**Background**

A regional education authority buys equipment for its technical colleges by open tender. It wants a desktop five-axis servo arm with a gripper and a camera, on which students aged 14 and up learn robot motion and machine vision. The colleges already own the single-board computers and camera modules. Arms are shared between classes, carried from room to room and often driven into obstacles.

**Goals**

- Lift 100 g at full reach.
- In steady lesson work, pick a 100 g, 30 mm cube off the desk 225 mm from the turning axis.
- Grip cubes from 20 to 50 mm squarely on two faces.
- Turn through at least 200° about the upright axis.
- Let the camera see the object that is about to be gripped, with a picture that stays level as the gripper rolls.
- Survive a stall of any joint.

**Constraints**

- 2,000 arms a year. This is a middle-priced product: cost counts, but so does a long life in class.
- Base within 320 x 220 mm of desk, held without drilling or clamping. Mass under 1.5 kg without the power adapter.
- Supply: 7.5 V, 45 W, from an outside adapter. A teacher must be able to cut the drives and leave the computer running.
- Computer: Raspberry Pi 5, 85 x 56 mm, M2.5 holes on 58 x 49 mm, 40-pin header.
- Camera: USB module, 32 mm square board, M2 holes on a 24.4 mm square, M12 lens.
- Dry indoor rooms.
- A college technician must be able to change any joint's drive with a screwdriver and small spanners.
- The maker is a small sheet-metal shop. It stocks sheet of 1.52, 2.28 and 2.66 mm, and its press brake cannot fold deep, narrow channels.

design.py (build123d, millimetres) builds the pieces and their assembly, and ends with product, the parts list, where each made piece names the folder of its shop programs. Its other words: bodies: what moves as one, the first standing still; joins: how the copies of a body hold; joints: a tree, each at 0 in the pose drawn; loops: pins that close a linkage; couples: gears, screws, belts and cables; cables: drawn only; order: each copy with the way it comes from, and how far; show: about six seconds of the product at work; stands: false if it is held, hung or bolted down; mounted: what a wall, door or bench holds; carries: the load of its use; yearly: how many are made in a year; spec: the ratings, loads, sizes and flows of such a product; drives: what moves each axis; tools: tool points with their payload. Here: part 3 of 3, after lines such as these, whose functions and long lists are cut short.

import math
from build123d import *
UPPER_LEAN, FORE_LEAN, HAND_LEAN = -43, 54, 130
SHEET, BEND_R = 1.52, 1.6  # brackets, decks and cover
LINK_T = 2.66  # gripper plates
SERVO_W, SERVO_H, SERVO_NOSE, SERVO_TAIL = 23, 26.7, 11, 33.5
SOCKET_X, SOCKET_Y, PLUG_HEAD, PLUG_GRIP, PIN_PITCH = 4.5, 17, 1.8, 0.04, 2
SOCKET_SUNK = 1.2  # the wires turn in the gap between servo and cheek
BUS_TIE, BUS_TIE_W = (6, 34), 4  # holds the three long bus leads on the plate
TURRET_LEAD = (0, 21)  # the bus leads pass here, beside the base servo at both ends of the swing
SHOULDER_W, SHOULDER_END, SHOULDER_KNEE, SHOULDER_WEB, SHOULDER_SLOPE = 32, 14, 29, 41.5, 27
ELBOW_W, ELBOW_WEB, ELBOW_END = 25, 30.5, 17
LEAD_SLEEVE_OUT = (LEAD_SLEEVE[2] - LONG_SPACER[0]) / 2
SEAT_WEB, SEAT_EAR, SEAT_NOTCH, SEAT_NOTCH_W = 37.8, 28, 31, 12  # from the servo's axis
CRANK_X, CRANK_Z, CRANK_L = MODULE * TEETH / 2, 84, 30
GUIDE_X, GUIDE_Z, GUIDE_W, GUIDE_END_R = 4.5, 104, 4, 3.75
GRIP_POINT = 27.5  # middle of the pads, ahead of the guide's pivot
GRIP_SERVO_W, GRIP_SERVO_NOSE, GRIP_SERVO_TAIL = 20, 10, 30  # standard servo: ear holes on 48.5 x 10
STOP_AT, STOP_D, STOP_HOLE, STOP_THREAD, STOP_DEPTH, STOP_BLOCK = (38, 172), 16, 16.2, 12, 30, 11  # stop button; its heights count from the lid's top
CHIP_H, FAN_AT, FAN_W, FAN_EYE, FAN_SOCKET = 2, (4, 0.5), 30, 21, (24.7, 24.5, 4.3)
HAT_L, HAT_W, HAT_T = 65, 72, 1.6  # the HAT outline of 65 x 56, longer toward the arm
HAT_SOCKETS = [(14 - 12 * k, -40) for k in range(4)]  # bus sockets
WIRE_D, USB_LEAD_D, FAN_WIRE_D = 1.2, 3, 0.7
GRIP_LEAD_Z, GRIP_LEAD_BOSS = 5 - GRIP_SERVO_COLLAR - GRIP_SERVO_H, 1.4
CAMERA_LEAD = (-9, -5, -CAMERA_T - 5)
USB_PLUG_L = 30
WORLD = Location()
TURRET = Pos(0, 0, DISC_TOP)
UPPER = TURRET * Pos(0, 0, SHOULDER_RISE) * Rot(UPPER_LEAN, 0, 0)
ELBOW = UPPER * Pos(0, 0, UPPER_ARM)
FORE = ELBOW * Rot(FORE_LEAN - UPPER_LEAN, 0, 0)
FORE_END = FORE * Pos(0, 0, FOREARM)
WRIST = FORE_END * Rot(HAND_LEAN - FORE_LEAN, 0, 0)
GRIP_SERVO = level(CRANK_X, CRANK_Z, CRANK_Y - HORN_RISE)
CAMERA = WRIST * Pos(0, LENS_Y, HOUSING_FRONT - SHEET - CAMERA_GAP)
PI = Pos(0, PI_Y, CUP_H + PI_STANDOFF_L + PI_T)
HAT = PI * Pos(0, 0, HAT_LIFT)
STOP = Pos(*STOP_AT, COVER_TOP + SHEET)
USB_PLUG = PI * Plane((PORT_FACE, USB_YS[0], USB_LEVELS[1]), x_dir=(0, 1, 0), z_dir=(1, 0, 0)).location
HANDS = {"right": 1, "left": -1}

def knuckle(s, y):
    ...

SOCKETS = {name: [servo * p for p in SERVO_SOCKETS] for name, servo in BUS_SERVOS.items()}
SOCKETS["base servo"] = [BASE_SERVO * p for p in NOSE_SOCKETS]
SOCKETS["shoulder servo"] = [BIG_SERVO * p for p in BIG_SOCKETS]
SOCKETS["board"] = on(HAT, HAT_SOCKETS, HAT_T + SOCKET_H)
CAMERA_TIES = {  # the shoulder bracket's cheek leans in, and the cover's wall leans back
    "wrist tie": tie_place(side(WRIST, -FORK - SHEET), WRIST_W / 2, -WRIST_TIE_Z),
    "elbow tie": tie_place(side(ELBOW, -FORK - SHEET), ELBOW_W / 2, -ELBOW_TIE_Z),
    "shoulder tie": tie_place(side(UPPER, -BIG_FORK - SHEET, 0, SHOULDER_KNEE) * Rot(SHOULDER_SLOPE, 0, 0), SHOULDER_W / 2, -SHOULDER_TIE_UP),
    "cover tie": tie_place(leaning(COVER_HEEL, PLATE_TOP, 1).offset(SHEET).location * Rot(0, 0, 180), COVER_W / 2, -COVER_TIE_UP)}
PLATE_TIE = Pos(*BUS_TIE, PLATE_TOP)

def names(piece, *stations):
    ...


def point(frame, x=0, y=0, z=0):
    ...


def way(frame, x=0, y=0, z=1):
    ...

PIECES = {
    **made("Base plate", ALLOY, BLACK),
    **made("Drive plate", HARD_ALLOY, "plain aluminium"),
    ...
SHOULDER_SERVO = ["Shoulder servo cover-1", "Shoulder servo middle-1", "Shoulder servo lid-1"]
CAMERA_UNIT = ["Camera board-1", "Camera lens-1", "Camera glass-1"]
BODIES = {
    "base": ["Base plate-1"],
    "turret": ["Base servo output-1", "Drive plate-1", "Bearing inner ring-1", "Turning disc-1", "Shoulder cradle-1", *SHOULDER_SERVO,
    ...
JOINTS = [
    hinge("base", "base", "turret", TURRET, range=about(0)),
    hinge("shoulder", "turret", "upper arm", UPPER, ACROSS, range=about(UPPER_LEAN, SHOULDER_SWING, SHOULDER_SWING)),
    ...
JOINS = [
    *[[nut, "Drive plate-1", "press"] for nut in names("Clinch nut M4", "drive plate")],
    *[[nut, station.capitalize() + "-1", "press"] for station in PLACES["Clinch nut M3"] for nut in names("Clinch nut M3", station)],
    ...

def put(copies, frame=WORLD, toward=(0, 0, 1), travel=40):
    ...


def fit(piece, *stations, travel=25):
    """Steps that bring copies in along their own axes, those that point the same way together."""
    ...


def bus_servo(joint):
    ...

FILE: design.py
def horns_on(joint):
    return [*fit("Drive horn", joint + " horn"), *fit("Idler horn", joint + " idler"), *fit("Stub screw", joint + " stub")]


def screw_fork(joint):
    return [*fit("Horn screw M3" if joint == "shoulder" else "Horn screw M2", joint + " horn"), *fit("Spline screw", joint + " horn"),
            *fit("Idler screw", joint + " idler")]


def with_nuts(piece):
    return {"group": piece.lower(), "steps": [put(piece + "-1"), *fit("Clinch nut M3", piece.lower(), travel=8)]}


UP, DOWN = (0, 1, 0), (0, -1, 0)  # in the wrist
BASE_SERVO_UNIT = ["Base servo case-1", *names("Base servo socket", "base servo"), "Base servo output-1"]
COMPUTER = ["Computer board-1", "Computer Ethernet port-1", "Computer header-1", "Computer fan socket-1",
            *[n for piece in ("Computer USB ports", "Computer USB tongue", "Computer side port") for n in names(piece, "computer")]]


def finger_steps(hand):
    return [{"group": hand + " finger", "steps": [
        put(names("Finger plate", hand + " lower plate")), put(names("Finger plate", hand + " upper plate"), WRIST, UP),
        put(names("Fingertip sleeve", hand + " finger"), WRIST)]}]


def linkage_steps(hand):
    """The gripper lies upside down, so that each link, spacer and washer drops onto a screw that is there already."""
    heel_at, guide, lower = hand + " heel", hand + " guide", hand + " lower guide"
    return [*fit("Pivot screw", heel_at), put(names("Thick washer", heel_at), WRIST, DOWN), put(f"@{hand} finger", WRIST, DOWN, 60), *fit("Pivot nut", heel_at),
            {"group": guide, "steps": [put(names("Guide link", hand + " upper guide")), *fit("Guide screw", guide),
                                       put(names("Pivot spacer", guide) + names("Thick washer", guide), WRIST, DOWN)]},
            put("@" + guide, WRIST, UP),
            put(names("Pivot washer", lower), WRIST, DOWN), put(names("Guide link", lower), WRIST, DOWN, 60), *fit("Pivot nut", guide)]


# Screws in metal threads without a lock nut get thread locker. The links' lock nuts are set to leave them just free; the idler bush's nut is drawn tight.
# Deck and disc screws are drawn to 0.25 N m, crosswise. The base servo hangs on its horn meanwhile, and is screwed down last, on the bearing's axis.
# The wrist servo's lead is laid through the short spacer before the servos close its ends. The sleeve is shrunk on it and the elbow servo's lead, and follows their free ends into the long spacer.
# The bus leads are threaded from the arm downward, through long spacer, grommets and slot, and plugged into the board last; only their plugs are listed
ORDER = [
    put("Base plate-1"), *fit("Clinch nut M3", "base plate", travel=8), put(names("Computer standoff", "base plate"), toward=(0, 0, -1), travel=8),
    *[put(list(cup), toward=(0, 0, -1)) for cup in zip(names("Suction cup", "cups"), names("Cup stud", "cups"))],
    *fit("Dome nut", "cups"),
    {"group": "computer", "steps": [put(COMPUTER), put(["Computer cooler-1", "Computer fan-1"])]},
    put("@computer"), *fit("Board standoff", "computer"),
    {"group": "board", "steps": [put("Expansion board-1"), put("Header socket-1", toward=(0, 0, -1)), *fit("Board socket", "board")]},
    put("@board"), *fit("Board screw", "board"),
    with_nuts("Cover front"), put("@cover front"), *fit("Black screw", "cover front"),
    {"group": "base servo", "steps": [put(BASE_SERVO_UNIT), *fit("Case screw", "base servo")]},
    {"group": "drive plate", "steps": [
        put("Drive plate-1"), *fit("Clinch nut M4", "drive plate", travel=8), put(names("Drive horn", "base horn"), toward=(0, 0, -1)),
        *fit("Horn screw M3", "base horn"), *fit("Turret grommet", "drive plate"), put("@base servo", toward=(0, 0, -1)), *fit("Spline screw", "base horn")]},
    put("@drive plate"),
    *fit("Post", "posts", travel=50), *fit("Post screw", "posts"),
    put("Deck plate-1"), put(["Bearing outer ring-1", "Bearing balls-1", "Bearing inner ring-1"]), put("Deck plate-2"),
    {"group": "shoulder servo", "steps": [put([*SHOULDER_SERVO, "Shoulder servo output-1", *names("Shoulder servo socket", "shoulder servo")]), *fit("Bus plug", "shoulder servo")]},
    {"group": "turret", "steps": [
        put("Turning disc-1"), *fit("Turret grommet", "disc"), put("Shoulder cradle-1"), *fit("Cradle screw", "cradle"), *fit("Cradle nut", "cradle"),
        put("@shoulder servo"), *fit("Shoulder servo screw", "shoulder servo"), *horns_on("shoulder")]},
    put("@turret"), *fit("Disc screw", "disc"), *fit("Deck screw", "deck"), *fit("Base servo screw", "base servo"), *fit("Bus plug", "base servo", travel=12),
    {"group": "upper arm", "steps": [
        put("Long spacer-1"), put("Shoulder bracket-1", UPPER, (0, 0, -1)), *fit("Spacer screw", "shoulder web"),
        put("Elbow bracket-1", UPPER), *fit("Spacer screw", "elbow web"), *fit("Push rivet", "elbow rivets")]},
    put("@upper arm", UPPER, travel=60), *screw_fork("shoulder"),
    {"group": "forearm", "steps": [
        put("Short spacer-1"), put(names("Servo seat", "elbow seat"), FORE, (0, 0, -1)), put(names("Servo seat", "wrist seat"), FORE),
        *fit("Spacer screw", "elbow seat", "wrist seat"), put(bus_servo("elbow"), FORE, (0, 0, -1)), put(bus_servo("wrist"), FORE),
        *fit("Case screw", "elbow servo", "wrist servo"), *fit("Bus plug", "elbow servo"), *horns_on("elbow"), *horns_on("wrist")]},
    put("Lead sleeve-1", UPPER, travel=90), put("@forearm", FORE), *screw_fork("elbow"),
    with_nuts("Camera mount"), with_nuts("Camera housing"),
    {"group": "camera", "steps": [
        put("@camera housing"), put("@camera mount", WRIST, DOWN), *fit("Horn screw M3", "camera housing"),
        *[step for spacer, screw in zip(names("Camera spacer", "camera"), names("Camera screw", "camera")) for step in (put(spacer, WRIST, (0, 0, -1)), put(screw, WRIST))],
        put(CAMERA_UNIT, WRIST, (0, 0, -1)), *fit("Camera nut", "camera")]},
    *finger_steps("right"), *finger_steps("left"),
    {"group": "gripper", "steps": [
        put("Gripper frame-1"), *fit("Ear spacer", "ears"), *fit("Black screw", "ears"), *fit("Pivot screw", "idler pivot"),
        put("Idler bush-1", WRIST, UP), put("Idler crank-1", WRIST, UP), *fit("Bush washer", "idler pivot"), *fit("Pivot nut", "idler pivot"),
        put(["Gripper servo case-1", "Gripper servo output-1"], WRIST, DOWN), *fit("Ear screw", "ears"),
        put(names("Drive horn", "grip horn"), WRIST, UP), put("Drive crank-1", WRIST, UP), *fit("Crank screw", "grip horn"), *fit("Spline screw", "grip horn"),
        *linkage_steps("right"), *linkage_steps("left")]},
    {"group": "wrist", "steps": [
        put("Wrist bracket-1"), *fit("Push rivet", "wrist rivet"), put(bus_servo("roll"), WRIST, (0, 0, -1), 70), *fit("Case screw", "roll servo"),
        *fit("Drive horn", "roll horn"), *fit("Spline screw", "roll horn"), *fit("Gripper foot", "feet"), *fit("Horn screw M3", "roll horn"),
        put("@gripper", WRIST), *fit("Foot screw", "feet"), *fit("Foot nut", "feet"), *fit("Bus plug", "roll servo"),
        put("@camera", WRIST, UP), *fit("Horn screw M3", "camera mount")]},
    put("@wrist", WRIST), *screw_fork("wrist"), *fit("Bus plug", "wrist servo"), *fit("Bus plug", "board", travel=12),
    put(["USB plug shell-1", "USB plug grip-1"], USB_PLUG), {"put": ["Cable tie-1", *names("Camera tie", *CAMERA_TIES)], "in_place": "tied"},
    with_nuts("Cover rear"), put("@cover rear", travel=60), *fit("Black screw", "cover rear"),
    {"group": "cover lid", "steps": [put("Cover lid-1"), put("Stop button-1"), put("Stop button nut-1", toward=(0, 0, -1))]},
    put("@cover lid"), *fit("Black screw", "lid"),
]


# ---- Leads. A stop on a route: body, frame, point, heading, and the axis along which the three wires lie side by side.
X, Y, Z = (1, 0, 0), (0, 1, 0), (0, 0, 1)
WIRE_PITCH, WIRE_BEND = WIRE_D + 0.05, 3 * WIRE_D + 0.1


def leaves(body, socket):
    return (body, socket, (0, 0, PLUG_HEAD), Z, X)


def backward(*route):
    return [(body, frame, spot, -Vector(heading), across) for body, frame, spot, heading, across in reversed(route)]


def turns(body, socket, s):
    """Out of a plug, and at once aside along the socket's y."""
    return [leaves(body, socket), (body, socket, (0, s * WIRE_BEND, PLUG_HEAD + WIRE_BEND), (0, s, 0), X)]


def layer(n, route):
    """One of the leads that share a route: n wires above its middle."""
    return [(body, frame, Vector(spot) + Vector(heading).cross(Vector(across)).normalized() * n * WIRE_PITCH, heading, across) for body, frame, spot, heading, across in route]


def bus_lead(*route):
    """Ground, 7.5 V and data, 24 AWG."""
    wires, last = [[], [], []], None
    for k, (body, frame, spot, heading, across) in enumerate(route):
        centre, ahead, aside = Vector(point(frame, *spot)), Vector(way(frame, *heading)), Vector(way(frame, *across))
        aside = (aside - ahead * aside.dot(ahead)).normalized()
        if last and aside.dot(last[1] - (ahead + last[0]) * last[1].dot(ahead) / (1 + ahead.dot(last[0]))) < 0:  # the wires keep their order round a bend
            aside = -aside
        last = (ahead, aside)
        pitch = 1.6 if k in (0, len(route) - 1) else WIRE_PITCH
        for wire, n in zip(wires, (-1, 0, 1)):
            wire.append([body, [round(v, 2) for v in centre + aside * n * pitch], [round(v, 3) for v in ahead]])
    return [{"d": WIRE_D, "finish": "black rubber", "through": wire} for wire in wires]


def tied(body, tie):
    return (body, CAMERA_TIES[tie], (0, 0, USB_LEAD_D / 2), X)


def round_lead(d, *route):
    return [{"d": d, "finish": "black rubber", "through": [[body, point(frame, *spot), way(frame, *heading)] for body, frame, spot, heading in route]}]


def from_board(k, slot_x):
    """Out of a socket of the board, down behind the cover's front wall and through its slot."""
    socket, x = SOCKETS["board"][k], HAT_SOCKETS[k][0]
    return [*turns("base", socket, -1), ("base", WORLD, ((3 * x + slot_x) / 4, 73.6, 41.5), ((slot_x - x) / 20, -0.7, -1), X), ("base", WORLD, (slot_x, 65.8, 34), ((slot_x - x) / 20, -1, -0.4), X)]


SEAT_GAP = (SERVO_TAIL + SEAT_WEB - SHEET) / 2
BESIDE = SERVO_H / 2 - SOCKET_SUNK + PLUG_HEAD + WIRE_BEND  # at elbow and wrist the wires come out no further, and the cheeks swing over them
# From the tie on the base plate through a slack loop of 85 (the swing takes 74), up both grommets and round the shoulder servo's tail
UP_THE_TURRET = [
    ("base", WORLD, (18, 46, 19.5), (0, -1, -0.6), X), ("base", PLATE_TIE, (0, 0, BUS_TIE_W / 2), (-1, 0, 0), (0, -1, 0)),
    ("base", WORLD, (-16, 36, 15.5), (-1, 0, 0.15), (0, -1, 0)), ("base", WORLD, (-27, 25, 20), (0, -1, 0.3), X), ("base", WORLD, (-17, 16.5, 26), (1, 0, 0.4), Y),
    ("base", WORLD, (-3, 20.5, 33.5), (0.6, 0.2, 1), (-0.6, 1, 0)), ("turret", TURRET * Pos(*TURRET_LEAD), (0, 0, -12), Z, (-1, 0, 0)),
    ("turret", TURRET * Pos(*TURRET_LEAD), (0, -0.7, -1.5), (-0.1, 0, 1), (-1, 0, 0)),
    *[("turret", TURRET, spot, heading, (-1, 0, 0)) for spot, heading in (((-2.5, 26.5, 4.6), (-0.35, 1, 0)), ((-6, 33.6, 11), (-0.3, 0, 1)), ((-8, 33.6, 25), Z), ((-8, 27.5, 31), (0, -1, 0)))]]
# A loop of 80 on the shoulder servo (the swing takes 72), the long spacer, and a bow of 88 round the elbow servo's nose (73)
UP_THE_ARM = [
    ("turret", TURRET, (2, 15, 31.5), (1, -1, 0), (-1, -1, 0)), ("turret", TURRET, (14, 4, 31.5), (1, -0.2, 0), (0, -1, 0)), ("turret", TURRET, (22, 12, 32), Y, X),
    ("turret", TURRET, (12, 20, 34.5), (-1, 0, 0.25), Y), ("upper arm", UPPER, (0, 0, SHOULDER_WEB - LEAD_SLEEVE_OUT), Z, Y), ("upper arm", ELBOW, (0, 0, LEAD_SLEEVE_OUT - ELBOW_WEB), Z, Y),
    ("upper arm", ELBOW, (0, 7, -21), (0, 1, 0.1), (-1, 0.1, -0.5)), ("forearm", FORE, (-1, 12, -21), (0, 1, 0.4), (-1, 0, 0)), ("forearm", FORE, (-3, 14.5, 8), (0, -0.1, 1), (-1, 0, 0))]
# Rails. 7.5 V, 6 A: outside adapter, which limits its own current; jack J1; fuse F1, which guards the copper against a larger adapter; switch SW1
#        with Q1 and Q3, back to back, which also block a reversed plug; clamp diode D5.
#        5 V, 3 A: blocking diode D6, converter U1, header pins 2 and 4, computer; from it the fan (0.1 A) and the camera (0.2 A). 3.3 V: U3, bus buffer U2.
#        Four servo branches behind electronic fuses (SW5 to SW9) that are off below 5.6 V or above 8.3 V. J2, J3 and J7 are limited to 1.9 A, for plugs of 2 A.
#        J6 has two side by side, which give its three servos 4 A to start on, and the resettable fuse F2, which holds 2 A for good.
#        Switch SW4 and the stop button S1 lie in series in the line that holds these fuses on: each cuts all four and leaves the computer on. There are no brakes.
# Each servo holds its motor's H-bridge and its potentiometer, and takes 7.5 V, ground and data (115,200 baud) from its lead:
#        J2 - base servo (1.8 A at stall, 0.2 A at work) - shoulder servo;  J3 - shoulder servo, whose 2.8 A so come through two plugs;
#        J6 - wrist servo - roll servo - gripper servo (1.3 A with the gripper stalled and the load held level, 3.9 A as all three start);  J7 - elbow servo (1.8 A at stall).
CABLES = [
    *bus_lead(*from_board(0, 31), ("base", WORLD, (25, 41, 27), (-0.7, -1, -0.25), X), ("base", WORLD, (7, 22, 22.3), (-0.6, -1, -0.05), X), *backward(leaves("base", SOCKETS["base servo"][0]))),
    *bus_lead(leaves("base", SOCKETS["base servo"][1]), ("base", WORLD, (-3, 25, 22), (0.3, 1, 0), X), ("base", WORLD, (6, 31, 26), (1, 0, 0.5), (0, -1, 0)), ("base", WORLD, (13, 23, 31), (0, -1, 0.3), X),
              ("base", WORLD, (6, 16.5, 35), (-1, 0, 0.6), Y), *layer(2, UP_THE_TURRET[6:8]), ("turret", TURRET, (-1, 13, 4.8), (-0.3, -1, 0), X),
              ("turret", TURRET, (-5, 7.2, 3.2), (-1, -0.6, -0.3), (0.6, -1, 0)), *backward(*turns("turret", SOCKETS["shoulder servo"][1], -1))),
    *bus_lead(*from_board(1, 18), *layer(1, UP_THE_TURRET), ("turret", TURRET, (-5, 18, 29.6), (0.4, -1, 0), X), ("turret", TURRET, (-3, 10.5, 31.5), (-0.3, -1, 0.4), X),
              *backward(*turns("turret", SOCKETS["shoulder servo"][0], 1))),
    *bus_lead(*from_board(3, 6), *layer(-1, UP_THE_TURRET), *layer(-0.5, UP_THE_ARM),
              ("forearm", FORE, (-7, 14.8, 19), (-0.8, -0.1, 1), (1, 0, 0.8)), ("forearm", FORE, (-14.1, 11.8, 25.6), (-0.8, -1.3, 0.35), (0, 0.2, 1)),
              *backward(*turns("forearm", SOCKETS["elbow servo"][1], 1))),
    *bus_lead(*from_board(2, 12), *UP_THE_TURRET, *layer(0.5, UP_THE_ARM),
              ("forearm", FORE, (-10, 13.3, 17), (-1, 0, 0.5), (0.5, 0, 1)), ("forearm", FORE, (-14.7, 8.5, 20.3), (0, -1, 0.4), (0, 0.4, 1)), ("forearm", FORE, (-14.8, -8.8, 24.5), (0, -1, 0.25), Z),
              ("forearm", FORE, (-9, -15, 28), (1, -0.5, 0.6), (-0.5, 0, 1)), ("forearm", FORE, (-1.5, -15, 34), (0.6, 1, 0.4), (1, -0.6, 0)), ("forearm", FORE, (0, -4.5, SEAT_GAP), Y, X),
              ("forearm", FORE, (0, 0, SEAT_GAP + 4.5), Z, X), ("forearm", FORE_END, (0, 0, -SEAT_GAP - 4.5), Z, X), ("forearm", FORE_END, (0, -4.5, -SEAT_GAP), (0, -1, 0), X),
              ("forearm", FORE_END, (-4.5, -10.7, -SEAT_GAP), (-1, -0.5, 0), (0.5, -1, 0.3)), ("forearm", FORE_END, (-13.7, -13, -34.3), (-1, 0, 0), Z),
              ("forearm", FORE_END, (-BESIDE, -8.8, -33.5), (0, 1, 0.2), Z), ("forearm", FORE_END, (-BESIDE, 0.5, -29), (0, 1, 0.8), (0, -0.8, 1)),
              *backward(*turns("forearm", SOCKETS["wrist servo"][0], 1))),
    # A loop of 90 beside the roll servo (the wrist's swing takes 76)
    *bus_lead(*turns("forearm", SOCKETS["wrist servo"][1], 1), ("forearm", FORE_END, (-17, -10.3, -26.5), (0.1, -1, 0), (0, 0, -1)), ("wrist", WRIST, (-15.5, -35, 18), (0, -0.6, 1), (0, 1, 0.6)),
              ("wrist", WRIST, (-15.5, -27, 31), Y, Z), ("wrist", WRIST, (-15, -10, 28), (0.1, 1, -0.6), Z), ("wrist", WRIST, (-7, -4, 19), (1, 0, -0.3), Y), ("wrist", WRIST, (2, -6.5, 19.5), (1, -1, 0), (1, 1, 0)),
              *backward(*turns("wrist", SOCKETS["roll servo"][0], -1))),
    # Beside the roll servo, where the forearm cannot pinch it, and a loop of 114 (the roll takes 107)
    *bus_lead(*turns("wrist", SOCKETS["roll servo"][1], -1), ("wrist", WRIST, (-9.7, -8, 21.7), (-1, 0, 0.6), Y), ("wrist", WRIST, (-13, -13, 29), (0, -1, 1), (0, 1, 1)),
              ("wrist", WRIST, (-13, -27, 40), (-0.2, -1, 1), (0, 1, 1)), ("hand", WRIST, (-34, -38, 58), (-0.5, 0, 1), Y), ("hand", WRIST, (-24, -35, 71), (1, 0, 0.1), Y), ("hand", WRIST, (22.5, -35, 72.8), X, Y),
              ("hand", WRIST, (28.7, -35, 80), Z, Y), ("hand", GRIP_SERVO, (0, GRIP_SERVO_NOSE + GRIP_LEAD_BOSS, GRIP_LEAD_Z), (0, -1, 0), Z)),

    # The camera's lead has 166 between the wrist's tie and the elbow's (the two joints take 149), and 226 between the shoulder's and the cover's (base and shoulder take 200)
    *round_lead(USB_LEAD_D, ("wrist", CAMERA, CAMERA_LEAD, (0, 0, -1)), ("wrist", WRIST, (-18, 34, 22.5), (-1, -0.9, -0.4)), ("wrist", WRIST, (-22.3, 20.7, 20.7), (0, -1, 0)), tied("wrist", "wrist tie"),
                ("forearm", FORE_END, (-26, 18, -8), (0, 0.3, -1)), ("forearm", FORE, (-27, 21, 45), (0, 0, -1)), ("forearm", FORE, (-28, 11, -1), (0, -1, -1)), tied("upper arm", "elbow tie"),
                ("upper arm", UPPER, (-20.5, 13, 56), (0, 0.1, -1)), tied("upper arm", "shoulder tie"),
                ("base", WORLD, (-43, 26, 73), (-1, 0, -0.7)), ("base", WORLD, (-68, 55, 63), (-0.5, 1, 0)), ("base", WORLD, (-95, 106, 68), (-0.3, 1, 0.3)), ("base", WORLD, (-86, 124, 78), (1, 0, 0.3)),
                ("base", WORLD, (-60, 88, 70), (0.4, -1, -0.7)), tied("base", "cover tie"),
                ("base", WORLD, (-63, 67, 36), (-0.5, 0.1, -1)), ("base", WORLD, (-60, 84, 19), (0.4, 1, -0.6)), ("base", WORLD, (-50, 115, 14), Y), ("base", WORLD, (-50, 150, 14), Y),
                ("base", WORLD, (-30, 168, 14), X), ("base", WORLD, (50, 165, 14), (1, -0.3, 0)), ("base", WORLD, (86, 138, 27), (0.1, -1, 0.1)), ("base", USB_PLUG, (0, 0, USB_PLUG_L), (0, 0, -1))),
    # The stop button's two wires, with a loop behind the computer, so that the lid can be lifted before they are pulled off
    *bus_lead(("base", HAT, (12, 12, HAT_T), Z, X), ("base", WORLD, (4, 160, 42), (-0.4, 1, 0), X), ("base", WORLD, (-6, 178, 40), Y, X), ("base", WORLD, (10, 194, 37), X, Y),
              ("base", STOP, (0, STOP_BLOCK / 2, 4 - STOP_DEPTH), (0, -1, 0), X))[::2],
    # The fan's 5 V, ground, speed and pulse wires
    *[wire for k in range(4) for wire in round_lead(FAN_WIRE_D, ("base", PI, (FAN_AT[0] + FAN_W / 2, FAN_AT[1] + 12 - k, 6), X), ("base", PI, (FAN_SOCKET[0] - 1, 17 - k, 7.5), (0.3, 1, 0.4)),
                                                    ("base", PI, (FAN_SOCKET[0], FAN_SOCKET[1] + 1.5 - k, FAN_SOCKET[2]), (0, 0, -1)))],
]


def drive(joint, case, output, stall, speed):
    """A servo bears a third of its stall torque for good; its speed is that without load."""
    return {"joint": joint, "by": [case, output], "rated": round(stall / 3, 2), "peak": stall, "speed": speed, "brake": False}


def leaning_so(upper, fore, hand):
    """The joints' values at which the three links lean so from upright."""
    return {"shoulder": upper - UPPER_LEAN, "elbow": fore - upper - (FORE_LEAN - UPPER_LEAN), "wrist": hand - fore - (HAND_LEAN - FORE_LEAN)}


ABOVE, AT_DESK = leaning_so(10, 60, 160), leaning_so(25, 87, 180)
product = {
    "name": "Desktop five-axis servo arm with gripper and wrist camera",
    "yearly": 2000,
    "pieces": PIECES,
    "bodies": BODIES,
    "joins": JOINS,
    "joints": JOINTS,
    "loops": [{"between": [hand + " finger", hand + " guide"], "at": point(knuckle(s, 0)), "axis": way(knuckle(s, 0))} for hand, s in HANDS.items()],
    "couples": [{"follows": "left crank", "drive": "grip", "ratio": -1, "between": ["Idler crank-1", "Drive crank-1"]}],
    "drives": [drive("base", "Base servo case-1", "Base servo output-1", 1.7, 270),
               *[drive(joint, bus_servo(joint)[0], bus_servo(joint)[-1], 1.7, 270) for joint in ("elbow", "wrist", "roll")],
               drive("shoulder", "Shoulder servo cover-1", "Shoulder servo output-1", 2.45, 300), drive("grip", "Gripper servo case-1", "Gripper servo output-1", 1.5, 150)],
    "tools": [{"on": "Gripper frame-1", "at": point(WRIST, 0, LINK_T / 2, GUIDE_Z + CRANK_L + GRIP_POINT), "payload_kg": 0.1}],
    "carries": [{"on": names("Fingertip sleeve", "right finger", "left finger"), "newtons": 2.5}],
    "cables": CABLES,
    "order": ORDER,
    # Its weight alone holds it with the payload at full reach; on a smooth desk the cups hold it too: mounted
    "stands": False,
    "mounted": names("Suction cup", "cups"),
    "show": [
        {"move": {"base": -40, "grip": 30, **ABOVE}, "seconds": 1.1},
        {"move": AT_DESK, "seconds": 0.7},
        {"move": {"grip": -4}, "seconds": 0.4},
        {"move": ABOVE, "seconds": 0.7},
        {"move": {"base": 85, "roll": 90}, "seconds": 1},
        {"move": AT_DESK, "seconds": 0.7},
        {"move": {"grip": 30}, "seconds": 0.4},
        {"move": ABOVE, "seconds": 0.6},
        {"move": {"base": 0, "shoulder": 0, "elbow": 0, "wrist": 0, "roll": 0, "grip": 0}, "seconds": 1}],
    "spec": {"grams": 1330, "volts": 7.5, "watts": 45},  # without its adapter
}
